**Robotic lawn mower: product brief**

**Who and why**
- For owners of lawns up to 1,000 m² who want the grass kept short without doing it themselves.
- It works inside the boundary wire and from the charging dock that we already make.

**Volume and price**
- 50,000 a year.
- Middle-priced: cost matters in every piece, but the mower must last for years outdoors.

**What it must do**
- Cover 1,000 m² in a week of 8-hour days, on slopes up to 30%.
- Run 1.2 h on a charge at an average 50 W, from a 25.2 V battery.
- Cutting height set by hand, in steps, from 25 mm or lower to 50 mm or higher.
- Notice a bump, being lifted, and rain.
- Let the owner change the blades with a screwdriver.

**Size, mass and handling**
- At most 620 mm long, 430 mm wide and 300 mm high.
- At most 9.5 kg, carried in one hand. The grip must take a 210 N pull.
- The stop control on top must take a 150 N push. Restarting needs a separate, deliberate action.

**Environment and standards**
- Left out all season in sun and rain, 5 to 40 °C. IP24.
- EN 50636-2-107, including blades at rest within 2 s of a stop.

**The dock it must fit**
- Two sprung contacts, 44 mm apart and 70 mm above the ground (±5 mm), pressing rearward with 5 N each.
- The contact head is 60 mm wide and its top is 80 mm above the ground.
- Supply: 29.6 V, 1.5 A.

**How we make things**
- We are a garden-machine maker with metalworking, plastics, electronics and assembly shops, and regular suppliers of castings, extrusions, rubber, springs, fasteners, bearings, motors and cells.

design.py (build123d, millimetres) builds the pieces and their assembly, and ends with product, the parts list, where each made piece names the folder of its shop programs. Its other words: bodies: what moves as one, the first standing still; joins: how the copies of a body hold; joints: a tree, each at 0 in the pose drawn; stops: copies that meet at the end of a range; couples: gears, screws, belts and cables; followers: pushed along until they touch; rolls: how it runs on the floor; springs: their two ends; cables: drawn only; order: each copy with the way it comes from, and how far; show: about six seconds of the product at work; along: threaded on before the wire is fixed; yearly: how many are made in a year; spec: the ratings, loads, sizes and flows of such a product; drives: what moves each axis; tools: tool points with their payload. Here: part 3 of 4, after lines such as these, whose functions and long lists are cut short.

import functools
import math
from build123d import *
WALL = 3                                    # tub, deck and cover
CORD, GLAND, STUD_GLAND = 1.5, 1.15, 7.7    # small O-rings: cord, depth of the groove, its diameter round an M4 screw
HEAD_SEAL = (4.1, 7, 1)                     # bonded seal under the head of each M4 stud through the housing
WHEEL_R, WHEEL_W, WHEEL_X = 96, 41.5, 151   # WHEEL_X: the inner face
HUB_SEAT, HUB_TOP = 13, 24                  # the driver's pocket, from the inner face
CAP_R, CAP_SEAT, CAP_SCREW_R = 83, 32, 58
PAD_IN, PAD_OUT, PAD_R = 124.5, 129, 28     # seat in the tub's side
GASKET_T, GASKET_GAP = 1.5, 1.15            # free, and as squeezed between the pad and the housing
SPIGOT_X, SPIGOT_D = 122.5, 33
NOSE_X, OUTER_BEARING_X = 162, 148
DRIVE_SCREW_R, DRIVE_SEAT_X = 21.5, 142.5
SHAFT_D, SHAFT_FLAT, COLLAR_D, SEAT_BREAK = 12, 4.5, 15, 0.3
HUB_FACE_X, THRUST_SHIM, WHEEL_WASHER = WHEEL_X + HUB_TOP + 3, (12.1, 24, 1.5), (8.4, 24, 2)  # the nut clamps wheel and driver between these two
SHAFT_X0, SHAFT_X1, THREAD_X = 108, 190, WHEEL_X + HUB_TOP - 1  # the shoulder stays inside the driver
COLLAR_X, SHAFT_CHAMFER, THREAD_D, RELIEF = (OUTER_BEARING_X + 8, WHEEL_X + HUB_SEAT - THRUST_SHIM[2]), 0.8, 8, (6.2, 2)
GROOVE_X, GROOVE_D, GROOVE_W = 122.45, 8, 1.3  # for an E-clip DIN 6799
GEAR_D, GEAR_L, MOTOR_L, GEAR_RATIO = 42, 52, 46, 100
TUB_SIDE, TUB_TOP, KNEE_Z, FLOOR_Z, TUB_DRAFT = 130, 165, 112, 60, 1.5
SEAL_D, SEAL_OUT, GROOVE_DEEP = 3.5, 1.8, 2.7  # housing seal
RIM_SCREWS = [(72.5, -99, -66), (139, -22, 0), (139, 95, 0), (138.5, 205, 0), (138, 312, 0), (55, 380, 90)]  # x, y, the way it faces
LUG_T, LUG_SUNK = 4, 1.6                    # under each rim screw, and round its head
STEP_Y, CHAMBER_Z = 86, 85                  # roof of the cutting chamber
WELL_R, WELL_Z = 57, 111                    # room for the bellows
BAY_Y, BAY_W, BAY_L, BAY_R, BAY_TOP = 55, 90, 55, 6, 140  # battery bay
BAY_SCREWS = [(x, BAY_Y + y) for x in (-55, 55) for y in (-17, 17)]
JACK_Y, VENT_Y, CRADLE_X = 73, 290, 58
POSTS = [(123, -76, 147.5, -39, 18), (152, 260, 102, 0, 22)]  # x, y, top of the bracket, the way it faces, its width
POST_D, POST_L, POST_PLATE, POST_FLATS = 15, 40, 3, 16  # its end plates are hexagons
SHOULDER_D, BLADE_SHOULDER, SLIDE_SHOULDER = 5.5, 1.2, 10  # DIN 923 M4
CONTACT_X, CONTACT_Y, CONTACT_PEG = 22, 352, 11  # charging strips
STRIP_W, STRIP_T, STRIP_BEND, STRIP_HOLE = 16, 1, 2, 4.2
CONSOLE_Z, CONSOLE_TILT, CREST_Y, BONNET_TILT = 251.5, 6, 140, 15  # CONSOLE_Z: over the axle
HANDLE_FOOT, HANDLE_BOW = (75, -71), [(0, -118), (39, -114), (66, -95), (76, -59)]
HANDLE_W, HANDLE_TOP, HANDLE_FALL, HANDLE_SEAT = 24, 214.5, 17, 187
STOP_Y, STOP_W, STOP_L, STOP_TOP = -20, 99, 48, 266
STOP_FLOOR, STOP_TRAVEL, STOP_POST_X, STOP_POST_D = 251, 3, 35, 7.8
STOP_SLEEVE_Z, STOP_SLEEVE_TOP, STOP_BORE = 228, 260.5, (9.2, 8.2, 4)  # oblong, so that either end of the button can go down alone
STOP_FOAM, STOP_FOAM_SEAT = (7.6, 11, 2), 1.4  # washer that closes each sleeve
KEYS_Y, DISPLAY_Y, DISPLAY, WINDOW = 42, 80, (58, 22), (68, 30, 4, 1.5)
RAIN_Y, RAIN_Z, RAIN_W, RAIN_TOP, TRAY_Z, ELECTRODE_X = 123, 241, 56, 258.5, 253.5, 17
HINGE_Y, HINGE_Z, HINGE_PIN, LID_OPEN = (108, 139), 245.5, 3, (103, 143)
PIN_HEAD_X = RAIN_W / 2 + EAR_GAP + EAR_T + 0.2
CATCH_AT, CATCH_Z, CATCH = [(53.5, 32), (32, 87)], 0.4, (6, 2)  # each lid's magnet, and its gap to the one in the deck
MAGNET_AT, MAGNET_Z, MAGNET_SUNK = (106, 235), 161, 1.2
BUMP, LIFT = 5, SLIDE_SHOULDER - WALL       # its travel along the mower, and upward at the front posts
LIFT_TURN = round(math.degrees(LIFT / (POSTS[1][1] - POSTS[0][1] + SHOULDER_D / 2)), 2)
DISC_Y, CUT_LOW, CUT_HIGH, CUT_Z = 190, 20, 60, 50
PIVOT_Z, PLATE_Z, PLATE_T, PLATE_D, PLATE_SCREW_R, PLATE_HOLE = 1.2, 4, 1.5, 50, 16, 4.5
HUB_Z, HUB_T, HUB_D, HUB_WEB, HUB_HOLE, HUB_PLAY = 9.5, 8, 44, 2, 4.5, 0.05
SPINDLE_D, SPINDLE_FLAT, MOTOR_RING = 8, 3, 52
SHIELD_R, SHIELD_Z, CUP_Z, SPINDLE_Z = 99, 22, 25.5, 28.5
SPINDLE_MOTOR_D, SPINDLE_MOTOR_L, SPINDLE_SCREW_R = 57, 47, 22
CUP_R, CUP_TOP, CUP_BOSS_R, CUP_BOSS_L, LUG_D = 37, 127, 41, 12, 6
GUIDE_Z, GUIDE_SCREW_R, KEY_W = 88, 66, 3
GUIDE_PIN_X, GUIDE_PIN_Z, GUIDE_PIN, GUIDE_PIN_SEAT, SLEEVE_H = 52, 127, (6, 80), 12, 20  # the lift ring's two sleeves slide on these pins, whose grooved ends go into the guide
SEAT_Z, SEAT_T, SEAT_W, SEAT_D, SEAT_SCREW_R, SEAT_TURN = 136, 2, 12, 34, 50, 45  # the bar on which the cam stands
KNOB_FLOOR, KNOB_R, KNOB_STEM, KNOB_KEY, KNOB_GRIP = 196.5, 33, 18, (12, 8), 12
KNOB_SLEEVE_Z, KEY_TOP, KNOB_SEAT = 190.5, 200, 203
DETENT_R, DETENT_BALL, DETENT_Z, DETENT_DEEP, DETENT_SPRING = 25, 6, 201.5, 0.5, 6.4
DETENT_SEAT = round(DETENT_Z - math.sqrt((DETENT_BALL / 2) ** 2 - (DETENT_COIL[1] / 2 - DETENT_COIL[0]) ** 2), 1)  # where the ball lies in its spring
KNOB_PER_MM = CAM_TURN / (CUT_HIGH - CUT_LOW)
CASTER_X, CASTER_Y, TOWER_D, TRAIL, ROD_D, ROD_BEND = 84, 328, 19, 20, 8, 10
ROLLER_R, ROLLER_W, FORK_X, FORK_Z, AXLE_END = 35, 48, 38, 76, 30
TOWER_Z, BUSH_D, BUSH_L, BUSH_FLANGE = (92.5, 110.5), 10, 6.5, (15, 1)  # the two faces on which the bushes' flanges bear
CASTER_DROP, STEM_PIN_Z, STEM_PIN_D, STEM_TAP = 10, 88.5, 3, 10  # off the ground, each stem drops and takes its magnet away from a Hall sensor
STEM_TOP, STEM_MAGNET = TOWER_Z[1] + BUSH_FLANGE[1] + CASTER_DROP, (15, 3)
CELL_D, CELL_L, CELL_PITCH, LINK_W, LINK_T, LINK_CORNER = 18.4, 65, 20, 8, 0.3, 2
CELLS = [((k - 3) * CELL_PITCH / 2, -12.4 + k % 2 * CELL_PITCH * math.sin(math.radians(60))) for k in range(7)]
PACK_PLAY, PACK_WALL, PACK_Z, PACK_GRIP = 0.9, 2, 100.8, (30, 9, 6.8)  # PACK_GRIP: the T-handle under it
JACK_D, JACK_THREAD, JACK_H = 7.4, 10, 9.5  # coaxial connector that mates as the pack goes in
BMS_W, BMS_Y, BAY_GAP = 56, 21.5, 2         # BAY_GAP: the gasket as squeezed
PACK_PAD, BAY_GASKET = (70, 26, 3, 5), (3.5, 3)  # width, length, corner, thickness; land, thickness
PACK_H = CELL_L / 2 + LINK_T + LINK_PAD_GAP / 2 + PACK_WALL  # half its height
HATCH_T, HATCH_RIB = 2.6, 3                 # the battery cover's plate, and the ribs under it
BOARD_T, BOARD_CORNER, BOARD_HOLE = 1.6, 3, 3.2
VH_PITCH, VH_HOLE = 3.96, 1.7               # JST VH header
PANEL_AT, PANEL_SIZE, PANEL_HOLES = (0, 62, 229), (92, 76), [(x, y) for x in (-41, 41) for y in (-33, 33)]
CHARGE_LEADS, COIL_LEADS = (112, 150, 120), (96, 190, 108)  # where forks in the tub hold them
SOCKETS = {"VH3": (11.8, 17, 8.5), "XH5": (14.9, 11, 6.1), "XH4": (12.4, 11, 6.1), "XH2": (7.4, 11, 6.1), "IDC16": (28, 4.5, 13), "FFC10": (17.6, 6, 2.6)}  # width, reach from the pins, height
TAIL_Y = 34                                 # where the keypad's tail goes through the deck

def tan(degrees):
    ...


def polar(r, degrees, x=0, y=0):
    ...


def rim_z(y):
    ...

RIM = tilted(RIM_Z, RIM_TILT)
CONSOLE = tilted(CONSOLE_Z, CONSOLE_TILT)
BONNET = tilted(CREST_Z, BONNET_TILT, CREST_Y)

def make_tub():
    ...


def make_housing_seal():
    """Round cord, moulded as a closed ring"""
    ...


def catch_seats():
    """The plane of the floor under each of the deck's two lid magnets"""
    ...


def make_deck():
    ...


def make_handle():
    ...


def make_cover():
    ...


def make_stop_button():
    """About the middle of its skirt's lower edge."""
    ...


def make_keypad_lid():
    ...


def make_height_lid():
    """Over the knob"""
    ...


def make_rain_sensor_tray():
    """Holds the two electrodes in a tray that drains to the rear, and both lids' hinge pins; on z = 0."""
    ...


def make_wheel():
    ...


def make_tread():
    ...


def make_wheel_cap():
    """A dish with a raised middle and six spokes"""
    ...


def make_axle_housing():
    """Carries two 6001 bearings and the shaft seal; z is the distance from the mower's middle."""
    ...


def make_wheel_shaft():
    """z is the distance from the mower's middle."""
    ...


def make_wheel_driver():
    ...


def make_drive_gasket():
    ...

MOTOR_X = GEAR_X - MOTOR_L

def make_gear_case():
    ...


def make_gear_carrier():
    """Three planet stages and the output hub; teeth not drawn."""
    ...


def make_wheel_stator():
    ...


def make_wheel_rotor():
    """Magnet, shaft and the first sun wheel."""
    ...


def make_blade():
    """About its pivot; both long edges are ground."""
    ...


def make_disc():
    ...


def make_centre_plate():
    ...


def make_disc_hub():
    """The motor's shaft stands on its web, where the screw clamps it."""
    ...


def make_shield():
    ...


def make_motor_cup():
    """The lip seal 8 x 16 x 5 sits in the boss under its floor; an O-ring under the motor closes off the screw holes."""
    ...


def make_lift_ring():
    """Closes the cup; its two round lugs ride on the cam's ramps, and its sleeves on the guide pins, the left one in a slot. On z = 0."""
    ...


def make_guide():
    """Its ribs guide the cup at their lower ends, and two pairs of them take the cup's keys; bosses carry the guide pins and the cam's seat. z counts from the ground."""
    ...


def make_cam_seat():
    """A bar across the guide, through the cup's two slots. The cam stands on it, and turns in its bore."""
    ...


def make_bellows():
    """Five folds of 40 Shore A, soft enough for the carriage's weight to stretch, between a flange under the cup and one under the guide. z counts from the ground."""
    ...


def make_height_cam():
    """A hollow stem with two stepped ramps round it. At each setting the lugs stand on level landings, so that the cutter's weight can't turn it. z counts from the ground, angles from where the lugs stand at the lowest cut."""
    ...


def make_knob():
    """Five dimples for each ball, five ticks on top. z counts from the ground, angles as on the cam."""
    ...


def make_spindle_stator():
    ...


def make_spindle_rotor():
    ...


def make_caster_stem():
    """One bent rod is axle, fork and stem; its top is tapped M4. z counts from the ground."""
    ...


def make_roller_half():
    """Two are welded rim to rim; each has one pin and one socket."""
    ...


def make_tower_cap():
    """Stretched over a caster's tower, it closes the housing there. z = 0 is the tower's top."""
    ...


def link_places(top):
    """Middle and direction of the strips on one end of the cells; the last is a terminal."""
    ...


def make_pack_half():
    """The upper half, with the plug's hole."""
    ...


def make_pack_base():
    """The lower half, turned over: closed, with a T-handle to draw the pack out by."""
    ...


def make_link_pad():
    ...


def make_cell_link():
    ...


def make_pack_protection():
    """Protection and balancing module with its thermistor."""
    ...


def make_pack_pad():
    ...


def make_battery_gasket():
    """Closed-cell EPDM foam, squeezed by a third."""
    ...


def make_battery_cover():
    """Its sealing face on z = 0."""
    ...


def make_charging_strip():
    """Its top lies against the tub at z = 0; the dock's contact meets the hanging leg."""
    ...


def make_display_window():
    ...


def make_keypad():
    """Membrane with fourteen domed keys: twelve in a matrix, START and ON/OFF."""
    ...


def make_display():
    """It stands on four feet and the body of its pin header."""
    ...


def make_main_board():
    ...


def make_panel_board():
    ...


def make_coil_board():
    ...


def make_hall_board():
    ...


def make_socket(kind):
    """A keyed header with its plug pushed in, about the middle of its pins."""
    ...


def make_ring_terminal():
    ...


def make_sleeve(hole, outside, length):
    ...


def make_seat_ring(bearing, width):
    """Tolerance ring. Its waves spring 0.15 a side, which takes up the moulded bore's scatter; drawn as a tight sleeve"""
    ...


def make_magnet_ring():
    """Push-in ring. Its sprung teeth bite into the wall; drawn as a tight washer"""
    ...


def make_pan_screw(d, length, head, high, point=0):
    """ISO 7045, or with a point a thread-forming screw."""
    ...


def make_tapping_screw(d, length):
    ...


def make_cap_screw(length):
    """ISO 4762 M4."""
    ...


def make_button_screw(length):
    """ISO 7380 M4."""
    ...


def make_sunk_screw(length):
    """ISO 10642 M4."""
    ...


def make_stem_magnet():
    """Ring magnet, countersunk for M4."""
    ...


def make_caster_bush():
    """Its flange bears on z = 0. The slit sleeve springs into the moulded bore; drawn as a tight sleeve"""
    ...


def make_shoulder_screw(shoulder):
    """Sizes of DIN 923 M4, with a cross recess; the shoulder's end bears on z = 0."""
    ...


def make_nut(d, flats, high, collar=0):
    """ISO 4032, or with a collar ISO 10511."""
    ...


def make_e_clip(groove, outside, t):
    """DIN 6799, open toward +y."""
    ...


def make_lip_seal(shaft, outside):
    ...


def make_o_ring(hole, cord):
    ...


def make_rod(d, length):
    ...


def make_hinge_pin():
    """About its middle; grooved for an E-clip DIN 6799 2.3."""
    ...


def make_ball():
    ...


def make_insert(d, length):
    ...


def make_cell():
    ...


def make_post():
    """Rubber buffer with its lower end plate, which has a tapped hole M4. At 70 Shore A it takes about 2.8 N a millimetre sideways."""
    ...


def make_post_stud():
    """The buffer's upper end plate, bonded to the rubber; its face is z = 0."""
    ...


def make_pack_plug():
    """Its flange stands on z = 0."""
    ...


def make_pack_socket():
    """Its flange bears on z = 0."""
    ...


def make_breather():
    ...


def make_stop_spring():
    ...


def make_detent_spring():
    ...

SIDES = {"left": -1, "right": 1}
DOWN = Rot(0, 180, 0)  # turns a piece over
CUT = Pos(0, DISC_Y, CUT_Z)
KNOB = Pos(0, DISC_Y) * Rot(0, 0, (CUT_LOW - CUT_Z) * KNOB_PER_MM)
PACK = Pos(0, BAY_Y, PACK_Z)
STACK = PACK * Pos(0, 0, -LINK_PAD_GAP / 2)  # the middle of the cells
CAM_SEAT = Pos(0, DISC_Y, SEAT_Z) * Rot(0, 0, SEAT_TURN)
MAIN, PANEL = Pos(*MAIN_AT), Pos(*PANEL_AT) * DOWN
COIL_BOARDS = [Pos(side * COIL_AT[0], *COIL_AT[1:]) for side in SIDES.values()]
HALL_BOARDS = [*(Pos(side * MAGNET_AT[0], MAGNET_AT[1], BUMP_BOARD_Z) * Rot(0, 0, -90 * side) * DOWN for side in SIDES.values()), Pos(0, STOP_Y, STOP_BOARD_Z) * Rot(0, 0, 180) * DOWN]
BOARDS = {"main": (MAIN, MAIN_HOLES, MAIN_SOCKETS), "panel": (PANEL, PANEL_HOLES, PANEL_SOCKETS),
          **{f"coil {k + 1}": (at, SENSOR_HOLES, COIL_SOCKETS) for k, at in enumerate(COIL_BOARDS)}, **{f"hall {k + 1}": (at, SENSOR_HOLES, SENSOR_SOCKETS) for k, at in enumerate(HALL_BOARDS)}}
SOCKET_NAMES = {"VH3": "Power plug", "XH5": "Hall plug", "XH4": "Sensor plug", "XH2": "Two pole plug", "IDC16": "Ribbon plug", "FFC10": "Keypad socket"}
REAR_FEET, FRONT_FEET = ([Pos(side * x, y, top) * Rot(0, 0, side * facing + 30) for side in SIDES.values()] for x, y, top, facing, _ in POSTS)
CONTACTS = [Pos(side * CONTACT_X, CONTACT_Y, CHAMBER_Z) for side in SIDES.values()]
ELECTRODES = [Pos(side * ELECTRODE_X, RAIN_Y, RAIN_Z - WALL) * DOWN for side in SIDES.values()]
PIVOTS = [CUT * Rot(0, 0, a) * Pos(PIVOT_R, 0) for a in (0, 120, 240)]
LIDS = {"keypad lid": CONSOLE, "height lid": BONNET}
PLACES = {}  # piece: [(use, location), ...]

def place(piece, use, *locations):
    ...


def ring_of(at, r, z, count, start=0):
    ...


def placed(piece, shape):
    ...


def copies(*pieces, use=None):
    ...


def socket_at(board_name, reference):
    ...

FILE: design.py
for name, side in SIDES.items():
    axle, caster = Plane((0, 0, WHEEL_R), x_dir=(0, side, 0), z_dir=(side, 0, 0)).location, Pos(side * CASTER_X, CASTER_Y)
    for piece, x in {"Gear case": 0, "Gear carrier": 0, "Wheel stator": 0, "Wheel rotor": 0, "Axle housing": 0, "Wheel shaft": 0, "Drive gasket": PAD_OUT - (GASKET_T - GASKET_GAP) / 2,
                     "Shaft clip": SPIGOT_X - 1.1, "Shaft seal": OUTER_BEARING_X + 8.5, "Wheel driver": WHEEL_X + HUB_SEAT, "Wheel": WHEEL_X, "Tread": WHEEL_X, "Wheel cap": WHEEL_X,
                     "Thrust shim": COLLAR_X[1], "Wheel washer": HUB_FACE_X, "Lock nut": HUB_FACE_X + WHEEL_WASHER[2]}.items():
        place(piece, name, axle * Pos(0, 0, x))
    for piece in ("Axle bearing outer", "Axle bearing inner", "Axle seat ring"):
        place(piece, name, axle * Pos(0, 0, SPIGOT_X), axle * Pos(0, 0, OUTER_BEARING_X))
    place("Drive screw", name, *ring_of(axle, DRIVE_SCREW_R, DRIVE_SEAT_X, 4, 45))
    place("Cap screw", name, *ring_of(axle, CAP_SCREW_R, WHEEL_X + CAP_SEAT + 2.2, 3))
    name, roller = name + " caster", caster * Pos(0, -TRAIL, ROLLER_R) * Rot(0, 90, 0)
    for piece, z in {"Caster stem": 0, "Caster shim": STEM_PIN_Z + STEM_PIN_D / 2, "Wide washer": STEM_TOP, "Stem magnet": STEM_TOP + 1, "Stem screw": STEM_TOP + 1 + STEM_MAGNET[1], "Tower cap": TOWER_Z[1]}.items():
        place(piece, name, caster * Pos(0, 0, z))
    place("Caster bush", name, caster * Pos(0, 0, TOWER_Z[0]), caster * Pos(0, 0, TOWER_Z[1]) * DOWN)
    place("Caster pin", name, caster * Pos(-6, 0, STEM_PIN_Z) * Rot(0, 90, 0))
    place("Roller half", name, roller, roller * DOWN)
    place("Roller retainer", name, *(roller * flip * Pos(0, 0, ROLLER_W / 2 + 0.3) for flip in (Pos(), DOWN)))
    place("Stop spring", "stop", Pos(side * STOP_POST_X, STOP_Y, STOP_FLOOR))
    place("Stop seal", "stop", Pos(side * STOP_POST_X, STOP_Y, STOP_SLEEVE_Z))
    place("Wide washer", "stop", Pos(side * STOP_POST_X, STOP_Y, STOP_SLEEVE_Z - 1))
    place("Housing screw", "stop", Pos(side * STOP_POST_X, STOP_Y, STOP_SLEEVE_Z - 1) * DOWN)
    place("Housing screw", "handle", Pos(side * HANDLE_FOOT[0], HANDLE_FOOT[1], HANDLE_SEAT))
    place("Housing screw", "rim", *(Pos(side * x, y, rim_z(y) + LUG_T) for x, y, _ in RIM_SCREWS))
    place("Magnet", "cover", Pos(side * MAGNET_AT[0], MAGNET_AT[1], MAGNET_Z))
    place("Magnet ring", "cover", Pos(side * MAGNET_AT[0], MAGNET_AT[1], MAGNET_Z - 0.8))
    place("Small screw", "ring", CUT * Pos(side * CUP_BOSS_R, 0, CUP_TOP + 3))
    place("Detent ball", "detent", Pos(side * DETENT_R, DISC_Y, DETENT_Z))
    place("Detent spring", "detent", Pos(side * DETENT_R, DISC_Y, DETENT_SEAT - DETENT_SPRING))
    place("Guide pin", "guide", Pos(side * GUIDE_PIN_X, DISC_Y, GUIDE_PIN_Z))
    place("Small screw", "seat", CAM_SEAT * Pos(side * SEAT_SCREW_R, 0, SEAT_T))
    place("Electrode", "rain", Pos(side * ELECTRODE_X, RAIN_Y, TRAY_Z + HEAD_SEAL[2]))
    place("Head seal", "rain", Pos(side * ELECTRODE_X, RAIN_Y, TRAY_Z))
    place("Head seal", "contact", Pos(side * CONTACT_X, CONTACT_Y, CHAMBER_Z - STRIP_T - HEAD_SEAL[2]))
    place("Stud seal", "rain", Pos(side * ELECTRODE_X, RAIN_Y, RAIN_Z + GLAND / 2))
    place("Stud seal", "contact", Pos(side * CONTACT_X, CONTACT_Y, CHAMBER_Z + GLAND / 2))
for (name, plane), y, catch, seat in zip(LIDS.items(), HINGE_Y, CATCH_AT, catch_seats()):
    place("Hinge pin", name, Pos(0, y, HINGE_Z) * Rot(0, 90, 0))
    place("Hinge clip", name, Pos(PIN_HEAD_X + 0.02, y, HINGE_Z) * Rot(0, 90, 0) * Rot(0, 0, -90))
    place("Lid magnet", name, plane.location * Pos(*catch, CATCH_Z))
    place("Lid magnet", "deck", seat.location)
place("Housing screw", "guide", *ring_of(Pos(0, DISC_Y), GUIDE_SCREW_R, WELL_Z + 4, 4, 45))
place("Housing screw", "knob", Pos(0, DISC_Y, KNOB_SEAT + 0.8))
place("Housing screw", "battery", *(Pos(x, y, FLOOR_Z - BAY_GAP - HATCH_T) * DOWN for x, y in BAY_SCREWS))
place("Magnet", "stop", Pos(0, STOP_Y, STOP_FLOOR + STOP_TRAVEL + 1))
place("Short screw", "motor", *(at * DOWN for at in ring_of(CUT, SPINDLE_SCREW_R, CUP_Z, 3, 60)))
place("Pan screw", "shield", *(at * DOWN for at in ring_of(CUT, SPINDLE_SCREW_R, SHIELD_Z, 3)))
place("Pan screw", "plate", *(at * DOWN for at in ring_of(CUT, PLATE_SCREW_R, PLATE_Z, 3, 60)))
place("Pan screw", "contact", *(at * Pos(0, 0, -STRIP_T - HEAD_SEAL[2]) * DOWN for at in CONTACTS))
place("Blade", "disc", *PIVOTS)
place("Insert", "disc", *(at * Pos(0, 0, PIVOT_Z) * DOWN for at in PIVOTS))
place("Blade screw", "disc", *(at * Pos(0, 0, PIVOT_Z) * DOWN for at in PIVOTS))
place("Charging strip", "contact", *CONTACTS)
for use, studs in (("contact", [at * Pos(0, 0, WALL) for at in CONTACTS]), ("rain", ELECTRODES)):
    place("Ring terminal", use, *(at * Rot(0, 0, (180 + 60 * side) * (use == "rain")) for at, side in zip(studs, (1, -1))))
    place("Wave washer", use, *(at * Pos(0, 0, 0.8) for at in studs))
    place("Terminal nut", use, *(at * Pos(0, 0, 1.3) for at in studs))
for use, feet in (("rear", REAR_FEET), ("front", FRONT_FEET)):
    place("Post", use, *feet)
    place("Post stud", "cover", *(at * Pos(0, 0, POST_L) for at in feet))
    place("Insert", "cover", *(at * Pos(0, 0, POST_L) * DOWN for at in feet))
place("Short screw", "rear", *(at * Pos(0, 0, -WALL) * DOWN for at in REAR_FEET))
place("Slide screw", "front", *(at * DOWN for at in FRONT_FEET))
place("Cell", "pack", *(STACK * Pos(x, y) * (DOWN if k % 2 else Pos()) * Pos(0, 0, -CELL_L / 2) for k, (x, y) in enumerate(CELLS)))
place("Cell link", "lower", *(STACK * at * Pos(0, 0, -CELL_L / 2 - LINK_T) for at in link_places(False)))
place("Cell link", "upper", *(STACK * at * Pos(0, 0, CELL_L / 2) for at in link_places(True)))
place("Link pad", "pack", *(STACK * at * Pos(0, 0, CELL_L / 2 + LINK_T) for at in link_places(True)))
place("Coil board", "coil", *COIL_BOARDS)
place("Hall board", "hall", *HALL_BOARDS)
for name, (at, holes, sockets) in BOARDS.items():
    place("Small screw", name, *(at * Pos(x, y, BOARD_T) for x, y in holes))
    for reference, (kind, *_) in sockets.items():
        place(SOCKET_NAMES[kind], name, socket_at(name, reference))

if __name__ == "__main__":
    assembly = Compound(children=[
        Pos() * make_tub(),  # Tub-1

        RIM.location * Pos(0, 0, SEAL_D / 2 - GROOVE_DEEP - 0.3) * make_housing_seal(),  # Housing seal-1
        Pos() * make_deck(),  # Deck-1
        Pos() * make_handle(),  # Handle-1
        Pos() * make_cover(),  # Cover-1
        *placed("Post", make_post()),  # Post
        *placed("Post stud", make_post_stud()),  # Post stud
        *placed("Slide screw", make_shoulder_screw(SLIDE_SHOULDER)),  # Slide screw
        *placed("Magnet ring", make_magnet_ring()),  # Magnet ring
        *placed("Magnet", make_rod(10, 3)),  # Magnet
        Pos(0, STOP_Y, STOP_FLOOR + STOP_TRAVEL) * make_stop_button(),  # Stop button-1
        *placed("Stop spring", make_stop_spring()),  # Stop spring
        *placed("Stop seal", make_sleeve(*STOP_FOAM)),  # Stop seal
        CONSOLE.location * make_keypad_lid(),  # Keypad lid-1
        BONNET.location * make_height_lid(),  # Height lid-1
        Pos(0, RAIN_Y, RAIN_Z) * make_rain_sensor_tray(),  # Rain sensor tray-1
        *placed("Hinge pin", make_hinge_pin()),  # Hinge pin
        *placed("Hinge clip", make_e_clip(2.3, 6, 0.6)),  # Hinge clip
        *placed("Lid magnet", make_rod(*CATCH)),  # Lid magnet
        *placed("Electrode", make_button_screw(25)),  # Electrode
        *placed("Head seal", make_sleeve(*HEAD_SEAL)),  # Head seal
        *placed("Stud seal", make_o_ring(4, CORD)),  # Stud seal
        CONSOLE.location * Pos(0, KEYS_Y) * make_keypad(),  # Keypad-1
        CONSOLE.location * Pos(0, DISPLAY_Y + 0.5) * make_display_window(),  # Display window-1
        Pos(0, DISPLAY_Y - 1, PANEL_AT[2]) * make_display(),  # Display-1
        *placed("Wheel", make_wheel()),  # Wheel
        *placed("Tread", make_tread()),  # Tread
        *placed("Wheel cap", make_wheel_cap()),  # Wheel cap
        *placed("Cap screw", make_tapping_screw(3.5, 13)),  # Cap screw
        *placed("Wheel driver", make_wheel_driver()),  # Wheel driver
        *placed("Thrust shim", make_sleeve(*THRUST_SHIM)),  # Thrust shim
        *placed("Wheel washer", make_sleeve(*WHEEL_WASHER)),  # Wheel washer
        *placed("Lock nut", make_nut(8, 13, 6.8, 2.4)),  # Lock nut
        *placed("Wheel shaft", make_wheel_shaft()),  # Wheel shaft
        *placed("Shaft clip", make_e_clip(GROOVE_D, 16, 1)),  # Shaft clip
        *placed("Shaft seal", make_lip_seal(COLLAR_D, 30)),  # Shaft seal
        *placed("Axle bearing outer", make_sleeve(17.7, 28, 8)),  # Axle bearing outer
        *placed("Axle bearing inner", make_sleeve(SHAFT_D, 17.1, 8)),  # Axle bearing inner
        *placed("Axle seat ring", make_seat_ring(28, 8)),  # Axle seat ring
        *placed("Axle housing", make_axle_housing()),  # Axle housing
        *placed("Drive gasket", make_drive_gasket()),  # Drive gasket
        *placed("Drive screw", make_cap_screw(25)),  # Drive screw
        *placed("Gear case", make_gear_case()),  # Gear case
        *placed("Gear carrier", make_gear_carrier()),  # Gear carrier
        *placed("Wheel stator", make_wheel_stator()),  # Wheel stator
        *placed("Wheel rotor", make_wheel_rotor()),  # Wheel rotor
        Pos(0, DISC_Y) * make_guide(),  # Guide-1
        *placed("Guide pin", make_rod(*GUIDE_PIN)),  # Guide pin
        CAM_SEAT * make_cam_seat(),  # Cam seat-1
        Pos(0, DISC_Y) * make_bellows(),  # Bellows-1
        KNOB * make_height_cam(),  # Height cam-1
        KNOB * make_knob(),  # Knob-1
        Pos(0, DISC_Y, KNOB_FLOOR - 1.4) * make_o_ring(KNOB_STEM, 2),  # Knob seal-1
        Pos(0, DISC_Y, KNOB_SEAT) * make_sleeve(4.3, 9, 0.8),  # Knob washer-1
        *placed("Detent ball", make_ball()),  # Detent ball
        *placed("Detent spring", make_detent_spring()),  # Detent spring
        CUT * make_motor_cup(),  # Motor cup-1
        CUT * Pos(0, 0, CUP_TOP) * make_lift_ring(),  # Lift ring-1
        CUT * make_spindle_stator(),  # Spindle stator-1
        CUT * make_spindle_rotor(),  # Spindle rotor-1
        CUT * Pos(0, 0, CUP_Z - 1) * DOWN * make_lip_seal(SPINDLE_D, 16),  # Spindle seal-1
        CUT * Pos(0, 0, SPINDLE_Z - GLAND / 2) * make_o_ring(MOTOR_RING, CORD),  # Motor seal-1
        *placed("Short screw", make_pan_screw(4, 8, 8, 3.1)),  # Short screw
        CUT * make_shield(),  # Shield-1
        CUT * Pos(0, 0, HUB_Z) * make_disc_hub(),  # Disc hub-1
        CUT * Pos(0, 0, HUB_Z) * DOWN * make_button_screw(10),  # Hub screw-1
        CUT * make_disc(),  # Disc-1
        CUT * Pos(0, 0, PLATE_Z) * make_centre_plate(),  # Centre plate-1
        *placed("Blade", make_blade()),  # Blade
        *placed("Insert", make_insert(4, 6)),  # Insert
        *placed("Blade screw", make_shoulder_screw(BLADE_SHOULDER)),  # Blade screw
        *placed("Caster stem", make_caster_stem()),  # Caster stem
        *placed("Roller half", make_roller_half()),  # Roller half
        *placed("Roller retainer", make_sleeve(ROD_D, 15, 1.3)),  # Roller retainer
        *placed("Caster pin", make_sleeve(STEM_PIN_D - 1.2, STEM_PIN_D + 0.08, 12)),  # Caster pin
        *placed("Caster shim", make_sleeve(ROD_D + 0.1, 12, 1.5)),  # Caster shim
        *placed("Caster bush", make_caster_bush()),  # Caster bush
        *placed("Stem magnet", make_stem_magnet()),  # Stem magnet
        *placed("Stem screw", make_sunk_screw(12)),  # Stem screw
        *placed("Tower cap", make_tower_cap()),  # Tower cap
        PACK * DOWN * make_pack_base(),  # Pack base-1
        PACK * make_pack_half(),  # Pack half-1
        *placed("Cell", make_cell()),  # Cell
        *placed("Cell link", make_cell_link()),  # Cell link
        *placed("Link pad", make_link_pad()),  # Link pad
        PACK * Pos(0, BMS_Y) * make_pack_protection(),  # Pack protection-1
        PACK * Pos(0, -6, PACK_H) * make_pack_pad(),  # Pack pad-1
        Pos(0, BAY_Y, FLOOR_Z - (BAY_GAP + BAY_GASKET[1]) / 2) * make_battery_gasket(),  # Battery gasket-1
        Pos(0, BAY_Y, FLOOR_Z - BAY_GAP) * make_battery_cover(),  # Battery cover-1
        PACK * Pos(0, JACK_Y - BAY_Y, PACK_H) * make_pack_plug(),  # Pack plug-1
        Pos(0, JACK_Y, BAY_TOP) * make_pack_socket(),  # Pack socket-1
        Pos(0, JACK_Y, BAY_TOP + WALL) * make_nut(JACK_THREAD, 16, 5),  # Socket nut-1
        Pos(0, VENT_Y, CHAMBER_Z) * make_breather(),  # Breather-1
        *placed("Charging strip", make_charging_strip()),  # Charging strip
        *placed("Ring terminal", make_ring_terminal()),  # Ring terminal
        *placed("Wave washer", make_sleeve(4.3, 9, 0.5)),  # Wave washer
        *placed("Terminal nut", make_nut(4, 7, 3.2, 1.8)),  # Terminal nut
        MAIN * make_main_board(),  # Main board-1
        PANEL * make_panel_board(),  # Panel board-1
        *placed("Coil board", make_coil_board()),  # Coil board
        *placed("Hall board", make_hall_board()),  # Hall board
        *placed("Power plug", make_socket("VH3")),  # Power plug
        *placed("Hall plug", make_socket("XH5")),  # Hall plug
        *placed("Sensor plug", make_socket("XH4")),  # Sensor plug
        *placed("Two pole plug", make_socket("XH2")),  # Two pole plug
        *placed("Ribbon plug", make_socket("IDC16")),  # Ribbon plug
        *placed("Keypad socket", make_socket("FFC10")),  # Keypad socket
        *placed("Housing screw", make_tapping_screw(4.2, 16)),  # Housing screw
        *placed("Small screw", make_tapping_screw(2.9, 9.5)),  # Small screw
        *placed("Pan screw", make_pan_screw(4, 12, 8, 3.1)),  # Pan screw
        *placed("Wide washer", make_sleeve(4.3, 12, 1)),  # Wide washer
    ])


# ---------------------------------------------------------------- the product
X, Y, UP = [1, 0, 0], [0, 1, 0], [0, 0, 1]
LEFT, BACK, UNDER = [-1, 0, 0], [0, -1, 0], [0, 0, -1]
BLACK, ORANGE, GREY = "#1b1b1e plastic", "#ff8a00 plastic", "#2b2d32 plastic"
GEARMOTOR = "planetary gearbox 100:1 with brushless motor 42 mm, 24 V 15 W 3500 rpm, Hall sensors, hollow output, flange with four M4 on 43"
SPINDLE_MOTOR = "brushless motor 57 mm, 24 V 60 W 2800 rpm, Hall sensors, two 608 bearings, face with six M4 on 44"
BUFFER = "rubber buffer 15 x 40, 70 Shore A, with hexagon steel end plates, stud and tapped hole M4"
AXLE_BEARING = "sealed ball bearing 6001-2RS, 12 x 28 x 8"
MADE = {"Tub": ("PP-GF30", BLACK), "Housing seal": ("silicone", "grey rubber"), "Deck": ("ASA", ORANGE), "Handle": ("ASA", ORANGE), "Cover": ("PP", GREY),
        "Stop button": ("ASA", "#e5382e plastic"), "Stop spring": ("stainless steel 304", "stainless steel"), "Keypad lid": ("ASA", GREY), "Height lid": ("ASA", GREY),
        "Rain sensor tray": ("ASA", BLACK), "Display window": ("PC", "clear"), "Wheel": ("PP-GF30", BLACK), "Tread": ("TPE", "#2a2a2e plastic"), "Wheel cap": ("ASA", ORANGE),
        "Wheel driver": ("PA6-GF30", "#e6e2cf plastic"), "Wheel shaft": ("stainless steel 303", "stainless steel"), "Axle housing": ("PA6-GF30", BLACK),
        "Drive gasket": ("rubber EPDM", "black rubber"), "Guide": ("acetal (POM)", BLACK), "Cam seat": ("steel DC01", "zinc steel"), "Bellows": ("silicone", "black rubber"), "Height cam": ("acetal (POM)", "white plastic"),
        "Knob": ("ASA", ORANGE), "Detent spring": ("stainless steel 304", "stainless steel"), "Motor cup": ("PA6-GF30", GREY), "Lift ring": ("PA6-GF30", BLACK), "Shield": ("PP-GF30", BLACK),
        "Disc hub": ("sintered stainless steel", "stainless steel"), "Disc": ("PA6-GF30", GREY), "Centre plate": ("steel DC01", "zinc steel"), "Blade": ("stainless steel 420", "stainless steel"),
        "Caster stem": ("mild steel S235", "zinc steel"), "Roller half": ("PP", BLACK), "Tower cap": ("rubber EPDM", "black rubber"),
        "Pack half": ("PC-ABS V0", GREY), "Pack base": ("PC-ABS V0", GREY), "Cell link": ("steel DC01", "nickel"), "Link pad": ("foam", "dark grey foam"), "Pack pad": ("foam", "dark grey foam"),
        "Battery gasket": ("foam", "dark grey foam"), "Battery cover": ("PP-GF30", BLACK), "Charging strip": ("phosphor bronze", "nickel"),
        **{name: ("FR4", "green plastic") for name in ("Main board", "Panel board", "Coil board", "Hall board")}}
# Drive, pan, short, stem and hub screws come with a locking patch on the thread (DIN 267-28)
STANDARD = {"Magnet": "MAGNET 10x3", "Lid magnet": "MAGNET 6x2", "Electrode": "ISO7380 M4x25", "Cap screw": "TAPPING 3.5x13", "Housing screw": "TAPPING 4.2x16", "Small screw": "TAPPING 2.9x9.5",
            "Drive screw": "ISO4762 M4x25", "Pan screw": "ISO7045 M4x12", "Short screw": "ISO7045 M4x8", "Hub screw": "ISO7380 M4x10", "Insert": "INSERT M4x6",
            "Stem screw": "ISO10642 M4x12", "Wave washer": "DIN137 M4", "Knob washer": "NYLON M4", "Lock nut": "ISO7040 M8", "Terminal nut": "ISO10511 M4", "Socket nut": "ISO4035 M10x0.75",
            "Shaft clip": "DIN6799 8", "Hinge clip": "DIN6799 2.3", "Detent ball": f"BALL {DETENT_BALL}",
            "Knob seal": f"ORING {KNOB_STEM}x2", "Stud seal": f"ORING 4x{CORD}", "Motor seal": f"ORING {MOTOR_RING}x{CORD}"}


def thread(male, d, z0, z1, x=0, y=0):
    return {"male": male, "d": d, "pitch": {4: 0.7, 8: 1.25, 10: 0.75}[d], "from": [x, y, z0], "to": [x, y, z1]}


def unit(name, material, finish, grams, *threads):
    return {"bought": name, "material": material, "finish": finish, "grams": grams, **({"threads": list(threads)} if threads else {})}


pieces = {name: {"folder": name.lower().replace(" ", "_"), "material": material, "finish": finish} for name, (material, finish) in MADE.items()}
pieces |= {name: {"bought": size} for name, size in STANDARD.items()}
pieces |= {
    "Gear case": unit(GEARMOTOR, "steel", "steel", 240, *(thread(False, 4, PAD_IN, PAD_IN - 9, *polar(DRIVE_SCREW_R, a)) for a in range(45, 360, 90))),
    "Gear carrier": unit(GEARMOTOR, "steel", "blackened steel", 140),
    "Wheel stator": unit(GEARMOTOR, "steel", "zinc steel", 240),
    "Wheel rotor": unit(GEARMOTOR, "steel", "steel", 75),
    "Spindle stator": unit(SPINDLE_MOTOR, "steel", "aluminium", 410, *(thread(False, 4, SPINDLE_Z, SPINDLE_Z + 8, *polar(SPINDLE_SCREW_R, a)) for a in range(0, 360, 60))),
    "Spindle rotor": unit(SPINDLE_MOTOR, "steel", "steel", 150, thread(False, 4, HUB_Z + HUB_WEB, HUB_Z + HUB_WEB + 11)),
    "Axle bearing outer": unit(AXLE_BEARING, "steel", "steel", 14),
    "Axle bearing inner": unit(AXLE_BEARING, "steel", "steel", 8),
    "Caster bush": unit("slit flanged plain bush 8 x 10 x 7.5, self-lubricating polymer", "acetal (POM)", "dark grey plastic", 0.4),
    "Stem magnet": unit("countersunk ring magnet 15 x 3 for M4, neodymium, epoxy coated", "steel", "black paint", 3),
    "Guide pin": unit("grooved pin ISO 8745 6 x 80, stainless", "stainless steel 303", "stainless steel", 18),
    "Head seal": unit("bonded seal M4, 4.1 x 7 x 1, stainless ring with an EPDM lip", "stainless steel 304", "stainless steel", 0.2),
    "Thrust shim": unit("shim ring 12 x 24 x 1.5, stainless", "stainless steel 304", "stainless steel", 4),
    "Wheel washer": unit("washer ISO 7093 M8, stainless", "stainless steel 304", "stainless steel", 6),
    "Axle seat ring": unit("tolerance ring 28 x 29 x 8, stainless", "stainless spring steel 301", "stainless steel", 1),
    "Magnet ring": unit("push-in retaining ring for a 10 mm bore, stainless", "stainless spring steel 301", "stainless steel", 0.2),
    "Stop seal": unit("washer of closed-cell EPDM foam, 7.6 x 11 x 2", "foam", "dark grey foam", 0.1),
    "Hinge pin": unit("clevis pin 3 x 70 with a groove, stainless", "stainless steel 304", "stainless steel", 4),
    "Caster pin": unit("spring pin ISO 8752 3 x 12, stainless", "stainless spring steel 301", "stainless steel", 0.4),
    "Post": unit(BUFFER, "rubber", "black rubber", 12, thread(False, 4, 0, 7)),
    "Post stud": unit(BUFFER, "steel", "zinc steel", 6, thread(True, 4, 0, 6)),
    "Slide screw": unit("shoulder screw M4, shoulder 5.5 x 10, stainless, with locking patch", "stainless steel 304", "stainless steel", 3, thread(True, 4, 0, -6)),
    "Shaft seal": unit("lip seal 15 x 30 x 5 NBR", "rubber NBR", "black rubber", 3),
    "Spindle seal": unit("lip seal 8 x 16 x 5 NBR", "rubber NBR", "black rubber", 1),
    "Blade screw": unit("shoulder screw M4, shoulder 5.5 x 1.2, stainless, with locking patch", "stainless steel 304", "stainless steel", 2, thread(True, 4, 0, -6)),
    "Roller retainer": unit("push-on retaining clip for an 8 mm rod, stainless", "stainless steel 304", "stainless steel", 1),
    "Caster shim": unit("shim ring 8 x 12 x 1.5, stainless", "stainless steel 304", "stainless steel", 1),
    "Wide washer": unit("washer ISO 7093 M4, stainless", "stainless steel 304", "stainless steel", 1),
    "Keypad": unit("membrane keypad, 14 keys, self-adhesive, with a film tail of 10 tracks", "PET", "dark grey plastic", 6),
    "Display": unit("LCD module 128 x 64, I2C, 3.3 V 0.1 W", "glass", "#9fb08c plastic", 14),
    "Cell": unit("lithium-ion cell 18650 in a steel can, 3.6 V 3.0 Ah", "steel", "green plastic", 48),
    "Pack protection": unit("7S lithium-ion protection and balancing module, 29.4 V 15 A, with thermistor", "FR4", "green plastic", 20),
    "Pack plug": unit("coaxial power plug 7.4 mm, 3 poles, 10 A", "brass", "nickel", 3),
    "Pack socket": unit("coaxial panel socket 7.4 mm, 3 poles, 10 A", "brass", "nickel", 4, thread(True, JACK_THREAD, 2, JACK_H)),
    "Breather": unit("snap-in membrane vent 8 mm, rubber body", "rubber EPDM", "black rubber", 1),
    "Ring terminal": unit("crimp ring terminal M4", "copper", "tin", 1),
    "Power plug": unit("JST VH header and plug, 3 poles, 10 A", "PA6", "white plastic", 3),
    "Hall plug": unit("JST XH header and plug, 5 poles, 3 A", "PA6", "white plastic", 1),
    "Sensor plug": unit("JST XH header and plug, 4 poles, 3 A", "PA6", "white plastic", 1),
    "Two pole plug": unit("JST XH header and plug, 2 poles, 3 A", "PA6", "white plastic", 1),
    "Ribbon plug": unit("IDC box header and plug, 16 poles", "PBT", "grey plastic", 4),
    "Keypad socket": unit("ZIF connector for a film tail, TE 1-84952-0, 10 poles, 1 mm pitch, 1 A", "PA6", "white plastic", 1)}
pieces["Wheel shaft"]["threads"] = [thread(True, THREAD_D, THREAD_X + RELIEF[1], SHAFT_X1)]
pieces["Caster stem"]["threads"] = [thread(False, 4, STEM_TOP, STEM_TOP - STEM_TAP)]
pieces["Disc hub"]["threads"] = [thread(False, 4, 0, HUB_T, *polar(PLATE_SCREW_R, a)) for a in (60, 180, 300)]
for name in ("Electrode", "Cap screw", "Housing screw", "Drive screw", "Terminal nut", "Hinge clip", "Pan screw", "Short screw", "Hub screw", "Detent ball", "Lock nut", "Stem screw"):
    pieces[name] |= {"material": "stainless steel 304", "finish": "blackened steel" if name in ("Housing screw", "Drive screw") else "stainless steel"}

DISC_AXIS = [0, DISC_Y, CUT_Z]
bodies = {"chassis": ["Tub-1"],
          "cover": ["Cover-1", *copies("Post", "Slide screw", use="front"), *copies("Insert", "Post stud", "Magnet", "Magnet ring", use="cover")],
          "stop button": ["Stop button-1", *copies("Magnet", "Stop seal", "Wide washer", "Housing screw", use="stop")],
          **{name: [name.capitalize() + "-1", *copies("Hinge pin", "Hinge clip", "Lid magnet", use=name)] for name in LIDS},
          "knob": ["Knob-1", "Knob washer-1", "Height cam-1", *copies("Housing screw", use="knob")],
          "cutter carriage": ["Motor cup-1", "Lift ring-1", "Spindle stator-1", "Spindle seal-1", "Motor seal-1", "Shield-1", *copies("Short screw", use="motor"), *copies("Small screw", use="ring"), *copies("Pan screw", use="shield")],
          "disc": ["Disc-1", "Spindle rotor-1", "Disc hub-1", "Hub screw-1", "Centre plate-1", *copies("Insert", "Blade screw", use="disc"), *copies("Pan screw", use="plate")],
          **{f"blade {k}": [f"Blade-{k}"] for k in (1, 2, 3)}, **{f"detent {k}": [f"Detent ball-{k}"] for k in (1, 2)}}
joints = [{"name": "height knob", "type": "hinge", "on": "chassis", "moves": "knob", "at": [0, DISC_Y, KNOB_FLOOR], "axis": UNDER,
           "range": [(CUT_LOW - CUT_Z) * KNOB_PER_MM, (CUT_HIGH - CUT_Z) * KNOB_PER_MM], "holds_by": ["Detent ball-1", "Knob-1"]},
          {"name": "cutting height", "type": "slide", "on": "chassis", "moves": "cutter carriage", "at": [0, DISC_Y, WELL_Z], "axis": UP, "range": [CUT_LOW - CUT_Z, CUT_HIGH - CUT_Z]},
          {"name": "disc", "type": "hinge", "on": "cutter carriage", "moves": "disc", "at": DISC_AXIS, "axis": UP},
          *({"name": f"blade {k + 1}", "type": "hinge", "on": "disc", "moves": f"blade {k + 1}", "at": list(at.position), "axis": UP} for k, at in enumerate(PIVOTS)),
          *({"name": f"detent {k + 1}", "type": "slide", "on": "chassis", "moves": f"detent {k + 1}", "at": [side * DETENT_R, DISC_Y, DETENT_Z], "axis": UP, "range": [-DETENT_DEEP - 0.1, 0]} for k, side in enumerate(SIDES.values())),
          {"name": "stop", "type": "slide", "on": "chassis", "moves": "stop button", "at": [0, STOP_Y, STOP_FLOOR], "axis": UNDER, "range": [0, STOP_TRAVEL]},
          # shut, each lid is held by its magnet over one in the deck; open, it leans past upright
          {"name": "keypad lid", "type": "hinge", "on": "chassis", "moves": "keypad lid", "at": [0, HINGE_Y[0], HINGE_Z], "axis": LEFT, "range": [0, LID_OPEN[0]], "holds_by": "hand"},
          {"name": "height lid", "type": "hinge", "on": "chassis", "moves": "height lid", "at": [0, HINGE_Y[1], HINGE_Z], "axis": X, "range": [0, LID_OPEN[1]], "holds_by": "hand"},
          # a bump slides the cover on its front brackets; when the mower is raised by it, it lifts off them by 7 mm and swings about the rear posts,
          # until the slide screws' heads hold it; bending all four posts, it also sways 5 mm sideways
          {"name": "cover", "type": "turn-slide", "on": "chassis", "moves": "cover", "at": [0, POSTS[0][1], POSTS[0][2] + POST_L / 2], "axis": BACK, "about": X,
           "range": {"slide": [-BUMP, BUMP], "turn": [0, LIFT_TURN]}, "lifts_off": True}]
# Inserts are melted in, and the cells' strips are spot welded
joins = [["Keypad-1", "Deck-1", "glue"], ["Display window-1", "Deck-1", "glue"], ["Display-1", "Panel board-1", "solder"],
         ["Spindle seal-1", "Motor cup-1", "press"], ["Pack base-1", "Pack half-1", "weld"], ["Pack pad-1", "Pack half-1", "glue"],
         *([pad, link, "glue"] for pad, link in zip(copies("Link pad"), copies("Cell link", use="upper"))),
         *([c, "Deck-1", "glue"] for c in copies("Lid magnet", use="deck")), *([c, "Guide-1", "press"] for c in copies("Guide pin")),
         ["Pack plug-1", "Pack half-1", "glue"], [*copies("Magnet", use="stop"), "Stop button-1", "glue"], *([*copies("Lid magnet", use=name), name.capitalize() + "-1", "glue"] for name in LIDS),
         *([c, "Cover-1", "press"] for c in copies("Insert", use="cover")), *([c, "Disc-1", "press"] for c in copies("Insert", use="disc")),
         *([c, "Cover-1", "press"] for c in copies("Magnet ring")), *([c, "Tub-1", "press"] for c in copies("Tower cap", "Caster bush")),
         *([ring, outer, "press"] for ring, outer in zip(copies("Axle seat ring"), copies("Axle bearing outer")))]
for use, order in (("lower", range(7, 0, -1)), ("upper", range(1, 8))):
    joins += [[copies("Cell link", use=use)[k // 2], f"Cell-{cell}", "weld"] for k, cell in enumerate(order)]
BOARD_COPIES = {"main": "Main board-1", "panel": "Panel board-1", "coil 1": "Coil board-1", "coil 2": "Coil board-2", "hall 1": "Hall board-1", "hall 2": "Hall board-2", "hall 3": "Hall board-3"}
PLUGS = [name for name in SOCKET_NAMES.values() if name in PLACES]
joins += [[plug, copy, "solder"] for name, copy in BOARD_COPIES.items() for plug in copies(*PLUGS, use=name)]
drives = [{"joint": "disc", "by": ["Spindle stator-1", "Spindle rotor-1"], "rated": 0.2, "peak": 0.3, "speed": 2800 * 6}]
couples, caster_stops = [], []
for k, (name, side) in enumerate(SIDES.items(), 1):
    caster, at = name + " caster", [side * (WHEEL_X + WHEEL_W / 2), 0, WHEEL_R]
    bodies |= {f"{name} wheel": copies("Wheel", "Tread", "Wheel cap", "Cap screw", "Wheel driver", "Thrust shim", "Wheel washer", "Lock nut", "Wheel shaft", "Shaft clip", "Axle bearing inner", "Gear carrier", use=name),
               f"{name} rotor": [f"Wheel rotor-{k}"], f"{name} roller": copies("Roller half", use=caster),
               caster: copies("Caster stem", "Roller retainer", "Caster pin", "Caster shim", "Wide washer", "Stem magnet", "Stem screw", use=caster)}
    joints += [{"name": f"{name} wheel", "type": "hinge", "on": "chassis", "moves": f"{name} wheel", "at": at, "axis": LEFT},
               {"name": f"{name} rotor", "type": "hinge", "on": "chassis", "moves": f"{name} rotor", "at": [side * (MOTOR_X + MOTOR_L / 2), 0, WHEEL_R], "axis": LEFT},
               # the mower's weight keeps the stem up against its shim; off the ground it drops
               {"name": f"{name} swivel", "type": "turn-slide", "on": "chassis", "moves": caster, "at": [side * CASTER_X, CASTER_Y, sum(TOWER_Z) / 2], "axis": UP,
                "range": {"slide": [-CASTER_DROP, 0]}, "holds_by": "load", "lifted": True},
               {"name": f"{name} roller", "type": "hinge", "on": caster, "moves": f"{name} roller", "at": [side * CASTER_X, CASTER_Y - TRAIL, ROLLER_R], "axis": LEFT}]
    joins += [[f"Tread-{k}", f"Wheel-{k}", "overmould"], [f"Shaft seal-{k}", f"Axle housing-{k}", "press"], [f"Caster pin-{k}", f"Caster stem-{k}", "press"], [*copies("Roller half", use=caster), "weld"],
              *([c, f"Axle housing-{k}", "press"] for c in copies("Axle seat ring", use=name)), *([c, f"Wheel shaft-{k}", "press"] for c in copies("Axle bearing inner", use=name)),
              *([c, f"Caster stem-{k}", "clamp"] for c in copies("Roller retainer", use=caster))]
    lower, upper = copies("Caster bush", use=caster)
    caster_stops += [{"joint": f"{name} swivel.slide", "at": 0, "between": [f"Caster shim-{k}", lower]},
                     {"joint": f"{name} swivel.slide", "at": -CASTER_DROP, "between": [*copies("Wide washer", use=caster), upper]}]
    couples.append({"follows": f"{name} rotor", "drive": f"{name} wheel", "ratio": GEAR_RATIO, "between": [f"Wheel rotor-{k}", f"Gear carrier-{k}"], "unit": True})
    drives.append({"joint": f"{name} wheel", "by": [f"Wheel stator-{k}", f"Wheel rotor-{k}"], "rated": 2.8, "peak": 5, "speed": 210})


def put(names, way=None, travel=40, **more):
    return {"put": [names] if isinstance(names, str) else names, **({"from": way, "travel": travel} if way else {}), **more}


def group(name, *steps):
    return {"group": name, "steps": list(steps)}


def board_group(name, side):
    """A board with its plugs."""
    return group(name, put(BOARD_COPIES[name]), put(copies(*PLUGS, use=name), side, 20), *([put("Display-1", UP, 20)] if name == "panel" else []))


def fit_board(name, side):
    return [board_group(name, side), put("@" + name, side, 130), put(copies("Small screw", use=name), side, 20)]


def fit_terminals(use, side):
    return [put(copies(piece, use=use), side, 20) for piece in ("Ring terminal", "Wave washer", "Terminal nut")]


def fit_lid(name):
    return [group(name, put(name.capitalize() + "-1"), put(copies("Lid magnet", use=name), list(-LIDS[name].z_dir), 15)), put("@" + name, UP),
            put(copies("Hinge pin", use=name), LEFT, 80), put(copies("Hinge clip", use=name), UP, 15)]


def weld_cells():
    """In a jig, from the minus terminal to the plus terminal."""
    lower, upper = copies("Cell link", use="lower")[::-1], copies("Cell link", use="upper")
    links = [link for both_ends in zip(lower, upper) for link in both_ends]
    return group("cells", put(links[0]), *(put(name, UNDER if k % 2 else UP, 70) for k, cell in enumerate(copies("Cell")) for name in (cell, links[k + 1])))


order = [put("Tub-1"), put("Breather-1", UNDER), put("Pack socket-1", UNDER, 100), put("Socket nut-1", UP, 15)]
for k, (name, side) in enumerate(SIDES.items(), 1):
    out, inward, caster = [side, 0, 0], [-side, 0, 0], name + " caster"
    axle_rings = list(zip(copies("Axle bearing outer", use=name), copies("Axle bearing inner", use=name)))
    axle_seats, bushes = copies("Axle seat ring", use=name), copies("Caster bush", use=caster)
    halves, clips = copies("Roller half", use=caster), copies("Roller retainer", use=caster)
    order += [put(copies("Gear case", "Gear carrier", "Wheel stator", "Wheel rotor", use=name), UP, 110),
              group(name + " shaft", put(f"Wheel shaft-{k}"), put(list(axle_rings[1]), inward, 55)),
              group(name + " axle", put(f"Axle housing-{k}"), put(axle_seats[1], out, 20), put(f"@{name} shaft", out, 60),
                    put(axle_seats[0], inward, 30), put(list(axle_rings[0]), inward, 30),
                    put(f"Shaft clip-{k}", UNDER, 20), put(f"Shaft seal-{k}", out), put(f"Drive gasket-{k}", inward, 30)),
              put(f"@{name} axle", out, 60), put(copies("Drive screw", use=name), out),
              put(bushes[0], UNDER, 20), put(bushes[1], UP, 20),
              group(name + " roller", put(halves[0]), put(halves[1], LEFT, 30)),
              group(caster, put(f"Caster stem-{k}"), put(clips[0], LEFT, 65), put(f"@{name} roller", LEFT, 65), put(clips[1], LEFT, 15), put(f"Caster pin-{k}", X, 15), put(f"Caster shim-{k}", UP, 45)),
              put("@" + caster, UNDER, 50), *(put(copies(piece, use=caster), UP, 25) for piece in ("Wide washer", "Stem magnet", "Stem screw", "Tower cap"))]
order += [put("Bellows-1", UP, 60), group("guide", put("Guide-1"), put(copies("Guide pin"), UP, 25)), put("@guide", UP, 60), put(copies("Housing screw", use="guide"), UP),
          group("carriage", put("Motor cup-1"), put("Motor seal-1", UP, 110), put(["Spindle stator-1", "Spindle rotor-1"], UP, 130), put(copies("Short screw", use="motor"), UNDER, 20), put("Spindle seal-1", UNDER, 20)),
          put("@carriage", UP, 150), put("Cam seat-1", UP, 80), put(copies("Small screw", use="seat"), UP, 20), put("Height cam-1", UP, 60), put("Lift ring-1", UP), put(copies("Small screw", use="ring"), UP, 20),
          put(copies("Stud seal", use="contact"), UNDER, 20), put(copies("Charging strip"), path=[[0, 0, -2.2], [0, 65, 0]]), put(copies("Head seal", use="contact"), UNDER, 30), put(copies("Pan screw", use="contact"), UNDER, 20), *fit_terminals("contact", UP),

          *fit_board("coil 1", UP), *fit_board("coil 2", UP), *fit_board("main", UP), put("Housing seal-1", UP, 110),
          group("deck", put("Deck-1"), put(copies("Stop spring"), UP, 20),
                group("button", put("Stop button-1"), put(copies("Magnet", use="stop"), UNDER, 20)), put("@button", UP),
                put(copies("Stop seal"), UNDER, 20), put(copies("Wide washer", use="stop"), UNDER, 20), put(copies("Housing screw", use="stop"), UNDER, 20),
                put(["Keypad-1", "Display window-1"], UP, 20),
                put(copies("Stud seal", use="rain"), UP, 20), put("Rain sensor tray-1", UP), put(copies("Head seal", use="rain"), UP, 20), put(copies("Electrode"), UP), *fit_terminals("rain", UNDER),
                put(copies("Lid magnet", use="deck"), UP, 20),
                *(step for name in ("hall 1", "hall 2", "hall 3", "panel") for step in fit_board(name, UNDER))),
          put("@deck", UP, 120), put(copies("Housing screw", use="rim"), UP), put("Handle-1", UP), put(copies("Housing screw", use="handle"), UP),
          put("Knob seal-1", UP, 30), put(copies("Detent spring"), UP), put(copies("Detent ball"), UP), put("Knob-1", UP, 50), put("Knob washer-1", UP), put(copies("Housing screw", use="knob"), UP),
          *fit_lid("keypad lid"), *fit_lid("height lid"),
          put("Shield-1", UNDER, 60), put(copies("Pan screw", use="shield"), UNDER, 20), put("Disc hub-1", UNDER, 20), put("Hub screw-1", UNDER, 20),
          group("disc", put("Disc-1"), put(copies("Insert", use="disc"), UNDER, 15), put(copies("Blade"), UNDER, 15), put(copies("Blade screw"), UNDER, 15)),
          put("@disc", UNDER), put("Centre plate-1", UNDER, 20), put(copies("Pan screw", use="plate"), UNDER, 20),
          group("pack", put("Pack base-1"), weld_cells(), put("@cells", UP, 45), put(copies("Link pad"), UP, 15), put("Pack protection-1", UP, 70), put("Pack half-1", UP, 45), put(["Pack plug-1", "Pack pad-1"], UP, 15)),
          put("@pack", UNDER, 105), put("Battery gasket-1", UNDER, 20), put("Battery cover-1", UNDER, 20), put(copies("Housing screw", use="battery"), UNDER, 20),
          group("cover", put("Cover-1"), put(copies("Insert", "Magnet", use="cover"), UNDER, 20), put(copies("Magnet ring"), UNDER, 20),
                *(put(list(buffer), UNDER, 20) for buffer in zip(copies("Post"), copies("Post stud")))),
          put("@cover", UP, 220), put(copies("Short screw", use="rear") + copies("Slide screw"), UNDER, 25)]
for k, (name, side) in enumerate(SIDES.items(), 1):
    out = [side, 0, 0]
    order += [put(f"Thrust shim-{k}", out), put(f"Wheel driver-{k}", out), group(name + " wheel", put(f"Wheel-{k}"), put(f"Tread-{k}", out, 50)), put(f"@{name} wheel", out, 50),
              put(f"Wheel washer-{k}", out, 20), put(copies("Lock nut", use=name), out, 20), put(f"Wheel cap-{k}", out, 20), put(copies("Cap screw", use=name), out, 20)]


def lead(d, colour, *points):
    """A cable through points (place, direction) on the chassis, or (place, direction, body)."""
    return {"d": d, "finish": colour + " rubber", "through": [[p[2] if p[2:] else "chassis", [round(v, 1) for v in p[0]], [round(v, 3) for v in p[1]]] for p in points]}


def two_pairs(colour, *points):
    """A sensor's supply pair and its signal pair, one over the other."""
    return [lead(2, shade, *(((x, y, z + dz), way) for (x, y, z), way in points)) for shade, dz in ((colour, 1), ("black", -1))]


def mouth(board_name, reference, into=True):
    """Where a cable meets its plug, and the way it runs there."""
    at, (_, reach, high) = socket_at(board_name, reference), SOCKETS[BOARDS[board_name][2][reference][0]]
    point = (at * Pos(0, -reach, high / 2)).position
    return tuple(point), tuple((Plane(at).y_dir * (1 if into else -1)))


# Supply rails
#   VBAT 25.2 V (29.4 V charged), 8 A peak: seven cells, through the pack's protection module, its plug, J1 and a 10 A fuse on the main board
#   VSYS 25 V, 0.3 A: VBAT through the main switch Q5, or the dock through R95, which damps the surge as the strips touch. The ON/OFF key closes Q5 and the processor holds it; switched off, only the protection module draws on the cells
#   VDRV 25.2 V, 8 A peak: VBAT through the power switch Q1, which is closed only while the stop latch is set; feeds all three bridges
#   VCUT 25.2 V, 4.5 A peak: VDRV through the blade bridge's own power switch
#   +5V 1 A from a step-down converter on VSYS: motor Hall sensors, lower gates;  +3V3 0.5 A from a regulator: processor, tilt sensor, Wi-Fi, panel, coil and Hall boards
#   Charge 29.6 V, 1.5 A: dock, charging strips, J10, fuse, charge switch Q7, shunt and diode to VBAT. The processor opens Q7 at 29.4 V or 0.15 A, and outside 0 to 45 C
# Drives and sensors
#   Left and right wheel motor, 1.5 A peak each: MOSFET bridges Q10 to Q18 and Q20 to Q28; phase cables to J2 and J3, Hall cables to J5 and J6
#   Blade motor, 4.5 A peak: MOSFET bridge Q30 to Q38, whose lower three also brake it, with or without VCUT; phase cable to J4, Hall cable to J7
#   Wire coils and the casters' lift sensors, both on the coil boards: processor's analogue inputs, cables to J8 and J9
#   Stop button, two Hall channels, to panel J2. One goes to an analogue input of the processor. The other clears the stop latch on the panel, which opens Q1
#     and tells the processor to brake; only the START key sets the latch again, also after switching on
#   The stop's magnet faces its sensors with the pole that raises their output; a trimmer on the panel, set with the deck off, makes the second channel trip at 0.8 mm
#   Bump and lift Hall boards of the cover: panel J3 and J4;  rain electrodes: panel J5;  keypad: its film tail to panel J6;  display: on the panel
#   Protection module: a lead from each end strip, and a balancing lead from each of the six others
#   Panel board: ribbon cable from its J1 to J11
cables = []
for name, side in SIDES.items():
    out, inward = [side, 0, 0], [-side, 0, 0]
    power, hall, coil, bump = (("J2", "J5", "J8", "J4"), ("J3", "J6", "J9", "J3"))[side > 0]
    for d, colour, reference, y in ((3.5, "red", power, -4), (3, "grey", hall, 4)):
        end = mouth("main", reference)
        cables.append(lead(d, colour, ((side * (MOTOR_X + 6), y, WHEEL_R + 20.6), UP), ((side * (MOTOR_X + 19), y, 130), out), ((side * 84, end[0][1], 130), out),
                           ((side * 97, end[0][1], 143), UP), ((side * 84, *end[0][1:]), inward), end))
    cables += two_pairs("white", mouth("main", coil, False), ((side * 82, 105, 138), (side * 0.5, 0.8, -0.35)), ((side * COIL_LEADS[0], *COIL_LEADS[1:]), Y), mouth(f"coil {1 + (side > 0)}", "J1"))
    cables += two_pairs("blue", mouth("panel", bump, False), ((side * 60, 67, 211), UNDER), ((side * 60, 100, 168), (0, 0.9, -0.4)), ((side * 72, 205, 138), (0, 1, -0.1)), mouth(f"hall {1 + (side > 0)}", "J1"))
    plug = mouth("main", "J10")[0]
    cables.append(lead(2, "red" if side > 0 else "black", ((side * CONTACT_X, CONTACT_Y - 15, CHAMBER_Z + 5), BACK), ((side * 18, 312, 93), BACK), *([((10, 272, 104), (0.9, -0.3, 0.1))] if side < 0 else []),
                       ((70, 246 + side * 2, 112), (0.8, -0.6, 0.1)), ((CHARGE_LEADS[0] + side * 1.5, *CHARGE_LEADS[1:]), (0, -1, 0.1)), ((CHARGE_LEADS[0] + side * 1.5, -15, 140), (0, -1, 0.2)), ((plug[0], plug[1] - side * 1.3, plug[2]), LEFT)))
    barrel = PLACES["Ring terminal"][2 + (side > 0)][1]
    plug = mouth("panel", "J5")[0]
    cables.append(lead(1.5, "yellow", (tuple((barrel * Pos(0, -15, 2)).position), tuple(-Plane(barrel).y_dir)), ((side * 26, 134, 226), (-side * 0.6, -0.3, -0.7)), ((side * 1.2, *plug[1:]), BACK)))
    tab = STACK * link_places(side > 0)[3] * Pos(CELL_PITCH / 2 + 3, 0, side * (CELL_L / 2))
    cables.append(lead(1.6, "red" if side > 0 else "black", (tuple(tab.position), (0, 0, -side)), ((side * 30, BAY_Y + 12, PACK_Z + side * 24), (0, 0.6, -side * 0.8)), ((side * 22, BAY_Y + BMS_Y - 3.4, PACK_Z + side * 12), inward)))
    for k, link in enumerate(link_places(side > 0)[:3]):  # balancing leads: round the outer cell of the front row, or between two of them
        (x, y, z), deep = (STACK * link * Pos(0, 0, side * CELL_L / 2)).position, PACK_Z + side * (18 - 3 * k)
        lane = math.copysign(CELL_PITCH / 2 if k else 31.5, x)
        cables.append(lead(0.8, "white", ((x, y, z), (0, 0, -side)), ((x, y, z - side * 6), (0, 0, -side)), ((lane, BAY_Y + (0 if k else 2), deep + side), Y), ((lane, BAY_Y + 9, deep), Y),
                           ((lane if k else 0.8 * lane, BAY_Y + BMS_Y - (5.6 if k else 0.8), deep), Y)))
for d, colour, reference, side in ((3.5, "red", "J4", 1), (3, "grey", "J7", -1)):
    x, y, z = side * 2.4, DISC_Y - 31.2, CUT_Z + SPINDLE_Z + SPINDLE_MOTOR_L - 8
    cables.append(lead(d, colour, ((x, y, z), UP, "cutter carriage"), ((x, y, CUT_Z + 108), UP, "cutter carriage"), ((x, y - 13, CUT_Z + 121), BACK, "cutter carriage"),
                       ((side * 36, 105, 166), (0, -1, -0.1)), mouth("main", reference)))
ribbon, header = socket_at("main", "J11").position, socket_at("panel", "J1").position
power = mouth("main", "J1")[0]
for k, colour in ((-1, "red"), (0, "black"), (1, "white")):  # plus, minus and the thermistor
    cables += [lead(1.5, colour, ((1.6 * k, JACK_Y, PACK_Z + 20), UP), ((1.6 * k, JACK_Y, PACK_Z + PACK_H - 3), UP)),
               lead(1.6, colour, ((2 * k, JACK_Y, BAY_TOP + JACK_H), UP), ((3 * k, JACK_Y - 6, power[2] + 2), BACK), ((VH_PITCH * k, *power[1:]), BACK))]
stop_way = [mouth("hall 3", "J1", False), ((-12, 8.5, 230), (-0.7, 0.6, -0.3)), mouth("panel", "J2")]
# the ribbon lies in a loop, so that the deck lifts far enough to unplug it
cables += [lead(1, "grey", ((0, ribbon.Y + 4.5, ribbon.Z + 10), Y), ((0, 35, 173), Y), ((0, 35, 191), BACK), ((0, -20, 193), BACK), ((0, -20, 211), Y), ((0, header.Y - 4.5, header.Z - 10), Y)),
           *(lead(1.2, colour, *(((x + 2.5 * (k - 1.5), y, z), way) for (x, y, z), way in stop_way)) for k, colour in enumerate(("red", "black", "green", "white"))),
           # the keypad's tail loops round the panel's rear edge, and is plugged in from below once the panel is screwed on
           lead(0.3, "white", ((0, TAIL_Y, CONSOLE_Z - TAIL_Y * tan(CONSOLE_TILT)), UNDER), ((0, TAIL_Y, 243), UNDER), ((0, 28, 237), BACK), ((0, 19, 240), BACK), ((0, 12, 232), UNDER),
                ((0, 17, 223), Y), mouth("panel", "J6"))]

product = {
    "name": "Robotic lawn mower", "yearly": 50000, "pieces": pieces, "bodies": bodies, "joints": joints, "joins": joins, "couples": couples, "drives": drives,
